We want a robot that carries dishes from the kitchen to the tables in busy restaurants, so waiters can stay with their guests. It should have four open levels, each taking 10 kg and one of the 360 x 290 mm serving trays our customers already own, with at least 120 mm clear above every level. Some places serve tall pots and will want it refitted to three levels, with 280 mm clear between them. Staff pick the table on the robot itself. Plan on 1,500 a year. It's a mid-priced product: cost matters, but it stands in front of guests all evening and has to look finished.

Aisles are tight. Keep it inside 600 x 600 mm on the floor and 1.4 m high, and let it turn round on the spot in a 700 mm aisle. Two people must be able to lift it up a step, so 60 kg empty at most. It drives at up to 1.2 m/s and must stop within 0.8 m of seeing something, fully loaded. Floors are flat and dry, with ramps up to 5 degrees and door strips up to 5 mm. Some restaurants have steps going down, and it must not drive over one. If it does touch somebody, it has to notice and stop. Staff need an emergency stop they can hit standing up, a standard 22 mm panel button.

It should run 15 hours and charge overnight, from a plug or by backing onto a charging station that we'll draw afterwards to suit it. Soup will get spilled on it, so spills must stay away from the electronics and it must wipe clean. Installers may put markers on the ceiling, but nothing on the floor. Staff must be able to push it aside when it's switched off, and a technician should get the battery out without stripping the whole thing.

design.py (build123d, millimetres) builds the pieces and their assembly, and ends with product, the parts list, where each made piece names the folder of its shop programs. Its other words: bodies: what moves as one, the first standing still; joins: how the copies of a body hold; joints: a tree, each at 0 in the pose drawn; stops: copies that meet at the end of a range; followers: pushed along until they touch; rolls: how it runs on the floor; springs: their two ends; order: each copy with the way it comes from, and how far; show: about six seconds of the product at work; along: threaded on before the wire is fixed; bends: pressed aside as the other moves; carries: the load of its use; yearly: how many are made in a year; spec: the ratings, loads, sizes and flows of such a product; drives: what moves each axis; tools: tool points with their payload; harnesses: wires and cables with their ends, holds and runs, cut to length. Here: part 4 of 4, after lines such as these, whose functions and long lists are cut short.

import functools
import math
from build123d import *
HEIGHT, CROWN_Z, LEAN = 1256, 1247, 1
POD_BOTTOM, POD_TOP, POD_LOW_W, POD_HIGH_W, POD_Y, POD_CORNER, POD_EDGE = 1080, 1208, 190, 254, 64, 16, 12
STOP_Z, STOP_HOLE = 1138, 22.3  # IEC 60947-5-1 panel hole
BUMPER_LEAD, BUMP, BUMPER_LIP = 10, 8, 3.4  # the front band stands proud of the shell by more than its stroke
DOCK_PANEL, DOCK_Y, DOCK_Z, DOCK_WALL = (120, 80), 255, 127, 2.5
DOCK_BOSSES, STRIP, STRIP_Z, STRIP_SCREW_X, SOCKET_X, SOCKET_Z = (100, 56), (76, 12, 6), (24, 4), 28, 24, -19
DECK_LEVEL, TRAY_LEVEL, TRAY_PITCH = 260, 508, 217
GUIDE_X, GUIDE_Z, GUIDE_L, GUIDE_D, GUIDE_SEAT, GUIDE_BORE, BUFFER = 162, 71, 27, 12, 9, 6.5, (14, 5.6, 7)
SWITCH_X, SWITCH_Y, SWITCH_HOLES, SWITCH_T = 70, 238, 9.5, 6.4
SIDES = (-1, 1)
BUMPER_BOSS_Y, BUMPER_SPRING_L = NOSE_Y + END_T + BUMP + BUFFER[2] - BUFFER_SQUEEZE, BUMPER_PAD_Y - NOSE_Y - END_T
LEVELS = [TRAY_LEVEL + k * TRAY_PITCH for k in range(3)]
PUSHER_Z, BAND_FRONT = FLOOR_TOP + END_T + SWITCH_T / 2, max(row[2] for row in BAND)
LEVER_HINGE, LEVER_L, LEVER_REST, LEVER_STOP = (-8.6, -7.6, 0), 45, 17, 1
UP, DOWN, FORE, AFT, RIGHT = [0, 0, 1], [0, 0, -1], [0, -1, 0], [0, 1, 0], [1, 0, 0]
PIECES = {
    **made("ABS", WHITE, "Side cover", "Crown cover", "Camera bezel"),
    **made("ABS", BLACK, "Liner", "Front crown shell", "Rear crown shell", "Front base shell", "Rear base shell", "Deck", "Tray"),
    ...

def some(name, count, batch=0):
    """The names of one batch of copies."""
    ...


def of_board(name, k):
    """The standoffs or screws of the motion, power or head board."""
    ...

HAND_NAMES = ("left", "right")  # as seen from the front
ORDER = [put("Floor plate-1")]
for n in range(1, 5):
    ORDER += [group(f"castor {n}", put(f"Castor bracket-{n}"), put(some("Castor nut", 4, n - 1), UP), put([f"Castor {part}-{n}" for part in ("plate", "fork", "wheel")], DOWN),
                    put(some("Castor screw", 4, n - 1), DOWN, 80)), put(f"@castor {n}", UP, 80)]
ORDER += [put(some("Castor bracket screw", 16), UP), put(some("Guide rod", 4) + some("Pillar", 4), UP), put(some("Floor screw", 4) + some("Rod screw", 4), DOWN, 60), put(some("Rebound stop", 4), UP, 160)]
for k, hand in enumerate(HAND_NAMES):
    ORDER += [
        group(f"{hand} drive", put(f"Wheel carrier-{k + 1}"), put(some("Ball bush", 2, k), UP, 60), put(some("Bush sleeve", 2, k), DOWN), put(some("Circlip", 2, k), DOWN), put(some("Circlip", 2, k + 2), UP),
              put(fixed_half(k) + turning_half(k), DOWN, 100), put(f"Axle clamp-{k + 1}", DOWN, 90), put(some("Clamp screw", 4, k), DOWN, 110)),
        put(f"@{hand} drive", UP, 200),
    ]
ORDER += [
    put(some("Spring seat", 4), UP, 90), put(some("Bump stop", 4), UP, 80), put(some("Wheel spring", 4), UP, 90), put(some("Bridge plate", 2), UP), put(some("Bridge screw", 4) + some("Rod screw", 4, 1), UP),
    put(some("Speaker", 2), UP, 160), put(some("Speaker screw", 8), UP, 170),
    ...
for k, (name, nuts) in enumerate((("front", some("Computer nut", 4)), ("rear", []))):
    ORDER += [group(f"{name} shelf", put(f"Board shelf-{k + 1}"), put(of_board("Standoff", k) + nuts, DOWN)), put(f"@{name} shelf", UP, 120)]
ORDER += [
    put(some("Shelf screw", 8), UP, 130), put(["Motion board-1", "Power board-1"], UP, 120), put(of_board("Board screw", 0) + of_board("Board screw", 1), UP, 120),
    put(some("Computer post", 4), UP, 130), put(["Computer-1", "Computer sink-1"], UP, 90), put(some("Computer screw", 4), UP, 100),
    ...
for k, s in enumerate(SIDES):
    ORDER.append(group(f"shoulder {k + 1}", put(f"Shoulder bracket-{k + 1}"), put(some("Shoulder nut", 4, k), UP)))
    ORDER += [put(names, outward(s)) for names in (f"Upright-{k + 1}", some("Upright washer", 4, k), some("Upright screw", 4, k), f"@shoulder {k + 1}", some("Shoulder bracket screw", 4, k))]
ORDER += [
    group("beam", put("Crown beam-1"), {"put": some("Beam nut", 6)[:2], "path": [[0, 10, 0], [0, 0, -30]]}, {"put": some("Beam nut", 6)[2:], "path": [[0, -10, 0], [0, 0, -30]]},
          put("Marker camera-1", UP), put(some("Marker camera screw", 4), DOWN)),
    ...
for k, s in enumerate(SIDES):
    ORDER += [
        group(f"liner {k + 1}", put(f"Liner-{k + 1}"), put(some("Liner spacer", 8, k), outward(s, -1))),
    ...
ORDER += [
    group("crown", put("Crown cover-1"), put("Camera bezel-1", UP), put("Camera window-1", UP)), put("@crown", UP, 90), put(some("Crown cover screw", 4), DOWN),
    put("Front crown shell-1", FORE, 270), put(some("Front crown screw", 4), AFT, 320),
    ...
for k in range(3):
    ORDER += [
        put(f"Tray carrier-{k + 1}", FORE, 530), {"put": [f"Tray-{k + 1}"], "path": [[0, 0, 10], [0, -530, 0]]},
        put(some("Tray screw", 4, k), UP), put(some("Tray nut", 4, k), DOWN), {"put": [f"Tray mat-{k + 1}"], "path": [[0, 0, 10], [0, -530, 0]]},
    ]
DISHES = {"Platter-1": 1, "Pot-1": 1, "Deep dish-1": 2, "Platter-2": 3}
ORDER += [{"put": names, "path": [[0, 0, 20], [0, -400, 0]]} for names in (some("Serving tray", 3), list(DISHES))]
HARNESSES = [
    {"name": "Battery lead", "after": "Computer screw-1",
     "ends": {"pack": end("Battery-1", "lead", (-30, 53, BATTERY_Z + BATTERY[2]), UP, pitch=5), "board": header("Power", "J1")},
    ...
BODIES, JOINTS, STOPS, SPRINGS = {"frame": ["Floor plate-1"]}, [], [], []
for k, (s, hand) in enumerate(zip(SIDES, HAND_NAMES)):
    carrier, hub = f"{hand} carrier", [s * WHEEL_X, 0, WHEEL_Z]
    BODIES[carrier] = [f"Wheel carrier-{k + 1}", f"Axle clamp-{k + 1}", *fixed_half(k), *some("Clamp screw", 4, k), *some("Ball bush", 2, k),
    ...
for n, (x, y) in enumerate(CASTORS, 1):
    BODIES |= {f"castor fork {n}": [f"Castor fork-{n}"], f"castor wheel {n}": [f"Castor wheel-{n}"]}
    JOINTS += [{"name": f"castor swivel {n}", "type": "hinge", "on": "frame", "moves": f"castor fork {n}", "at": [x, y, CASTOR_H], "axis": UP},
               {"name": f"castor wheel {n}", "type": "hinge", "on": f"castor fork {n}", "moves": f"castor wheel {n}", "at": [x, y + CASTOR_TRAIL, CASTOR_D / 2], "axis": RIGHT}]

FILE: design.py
BODIES |= {"bumper": ["Bumper band-1", "Sensor window-1", *some("Bumper insert", 2), *some("Bumper buffer", 2), *some("Guide pin", 2)], "stop button": ["Stop head-1"], "main rocker": ["Main rocker-1"]}
JOINTS += [
    # The play in its guides also lets the bumper give at one corner only
    {"name": "bumper", "type": "slide", "on": "frame", "moves": "bumper", "at": [0, -BUMPER_BOSS_Y, GUIDE_Z], "axis": AFT, "range": [0, BUMP]},
    # The stop button latches at the end of its stroke, and a twist lets it go
    {"name": "stop button", "type": "slide", "on": "frame", "moves": "stop button", "at": [0, POD_Y, STOP_Z], "axis": FORE, "range": [0, 5], "holds_by": ["Stop body-1", "Stop head-1"]},
    {"name": "main switch", "type": "hinge", "on": "frame", "moves": "main rocker", "at": [SOCKET_X, DOCK_Y, DOCK_Z + SOCKET_Z], "axis": RIGHT, "range": [0, 20], "holds_by": ["Main switch-1", "Main rocker-1"]},
]
for n, (s, hand) in enumerate(zip(SIDES, HAND_NAMES), 1):
    BODIES[f"{hand} lever"] = [f"Switch lever-{n}"]
    JOINTS.append({"name": f"{hand} switch", "type": "hinge", "on": "frame", "moves": f"{hand} lever", "at": [s * (SWITCH_X + LEVER_HINGE[0]), LEVER_HINGE[1] - SWITCH_Y, PUSHER_Z],
                   "axis": [0, 0, s], "range": [0, LEVER_REST - LEVER_STOP]})
STOPS += [{"joint": "bumper", "at": 0, "between": ["Guide pin-1", "Bumper guide-1"]}, {"joint": "bumper", "at": BUMP, "between": ["Bumper band-1", "Nose bracket-1"]}]
CLINCHED = {"Castor bracket": (4, "Castor nut", 4), "Board shelf": (1, "Computer nut", 4), "Top plate": (1, "Top plate nut", 14), "Shoulder bracket": (2, "Shoulder nut", 4), "Crown beam": (1, "Beam nut", 6)}
# Machine screws without a lock nut or locking washer carry a patch of thread locker, which no join names
JOINS = [
    *([f"{stop} stop-{n}", f"Guide rod-{n}", "press"] for stop in ("Rebound", "Bump") for n in range(1, 5)),  # rubber, stretched on
    *([name, sheet, "press"] for k, sheet in enumerate(("Board shelf-1", "Board shelf-2", "Screen bracket-1")) for name in of_board("Standoff", k)),
    *([name, f"{sheet}-{k + 1}", "press"] for sheet, (sheets, nut, count) in CLINCHED.items() for k in range(sheets) for name in some(nut, count, k)),
    *([name, "Nose bracket-1", "press"] for name in some("Bumper guide", 2)),
    *([name, "Bumper band-1", "press"] for name in some("Bumper insert", 2)),  # knurled, and melted in
    *([f"Bumper buffer-{n}", f"Guide pin-{n}", "press"] for n in (1, 2)),
    *([name, f"Liner-{k + 1}", "press"] for k in range(2) for name in some("Liner spacer", 8, k)),
    *([f"Tray mat-{n}", f"Tray-{n}", "rests"] for n in (1, 2, 3)),
    *([f"Serving tray-{n}", f"Tray mat-{n}", "rests"] for n in (1, 2, 3)),
    *([name, f"Serving tray-{n}", "rests"] for name, n in DISHES.items()),
    ["Deck mat-1", "Deck-1", "rests"], ["Main switch-1", "Dock panel-1", "snap"], ["Grommet-1", "Top plate-1", "snap"],
    ["Battery pad-1", "Battery cradle-1", "glue"], ["Battery pad-2", "Battery strap-1", "glue"], ["Computer sink-1", "Computer-1", "glue"],  # the sink comes bonded on
    ["Sensor window-1", "Bumper band-1", "glue"], ["Camera bezel-1", "Crown cover-1", "glue"], ["Camera window-1", "Camera bezel-1", "glue"],
]
MATS = list(zip(["Deck mat-1", *some("Tray mat", 3)], [DECK_LEVEL, *LEVELS]))

product = {
    "name": "Restaurant delivery robot",
    "yearly": 1500,
    "pieces": PIECES,
    "bodies": BODIES,
    "joins": JOINS,
    "joints": JOINTS,
    "stops": STOPS,
    "springs": SPRINGS,
    "bends": [[name, "Nose bracket-1"] for name in some("Bumper buffer", 2)],
    "followers": [{"joint": f"{hand} switch", "between": [f"Switch lever-{n}", "Bumper band-1"], "toward": -1} for n, hand in enumerate(HAND_NAMES, 1)],
    # Direct drive: 800 degrees a second on the 172 mm tyre is 1.2 m/s. The drives' own ramps hold every stop to 1.2 m/s2 (600 mm), and down a slope to 0.5 m/s2 from 0.5 m/s (250 mm). It is for flat, dry floors, where a tyre grips to about 8 N m
    "drives": [{"joint": f"{hand} wheel", "by": [f"Motor stator-{n}", f"Motor drum-{n}"], "rated": 7, "peak": 18, "speed": 800} for n, hand in enumerate(HAND_NAMES, 1)],
    # It also steers, and turns on the spot, by the difference of its wheels' speeds
    "rolls": {"along": FORE, "wheels": [["left wheel", "Tyre-1"], ["right wheel", "Tyre-2"], *([f"castor wheel {n}", f"Castor wheel-{n}"] for n in range(1, 5))]},
    "tools": [{"on": name, "at": [0, 0, z], "payload_kg": 10} for name, z in MATS],
    "carries": [{"on": [name], "newtons": 100} for name, _ in MATS],
    "harnesses": HARNESSES,
    "order": ORDER,
    "show": [
        {"move": {"main switch": 20}, "seconds": 0.4},
        {"move": {"roll": 900}, "seconds": 2.4},
        {"move": {"bumper": BUMP, "left suspension": 6, "right suspension": 6}, "seconds": 0.4},
        {"move": {"roll": 780, "bumper": 0, "left suspension": 0, "right suspension": 0, **{f"castor swivel {n}": 180 for n in range(1, 5)}}, "seconds": 0.9},
        {"move": {"roll": 0}, "seconds": 2},
        {"move": {"stop button": 5}, "seconds": 0.3},
    ],
    "spec": {"size": [519, 531, HEIGHT], "grams": 52000, "volts": 48, "watts": 40, "run_hours": 15},
}
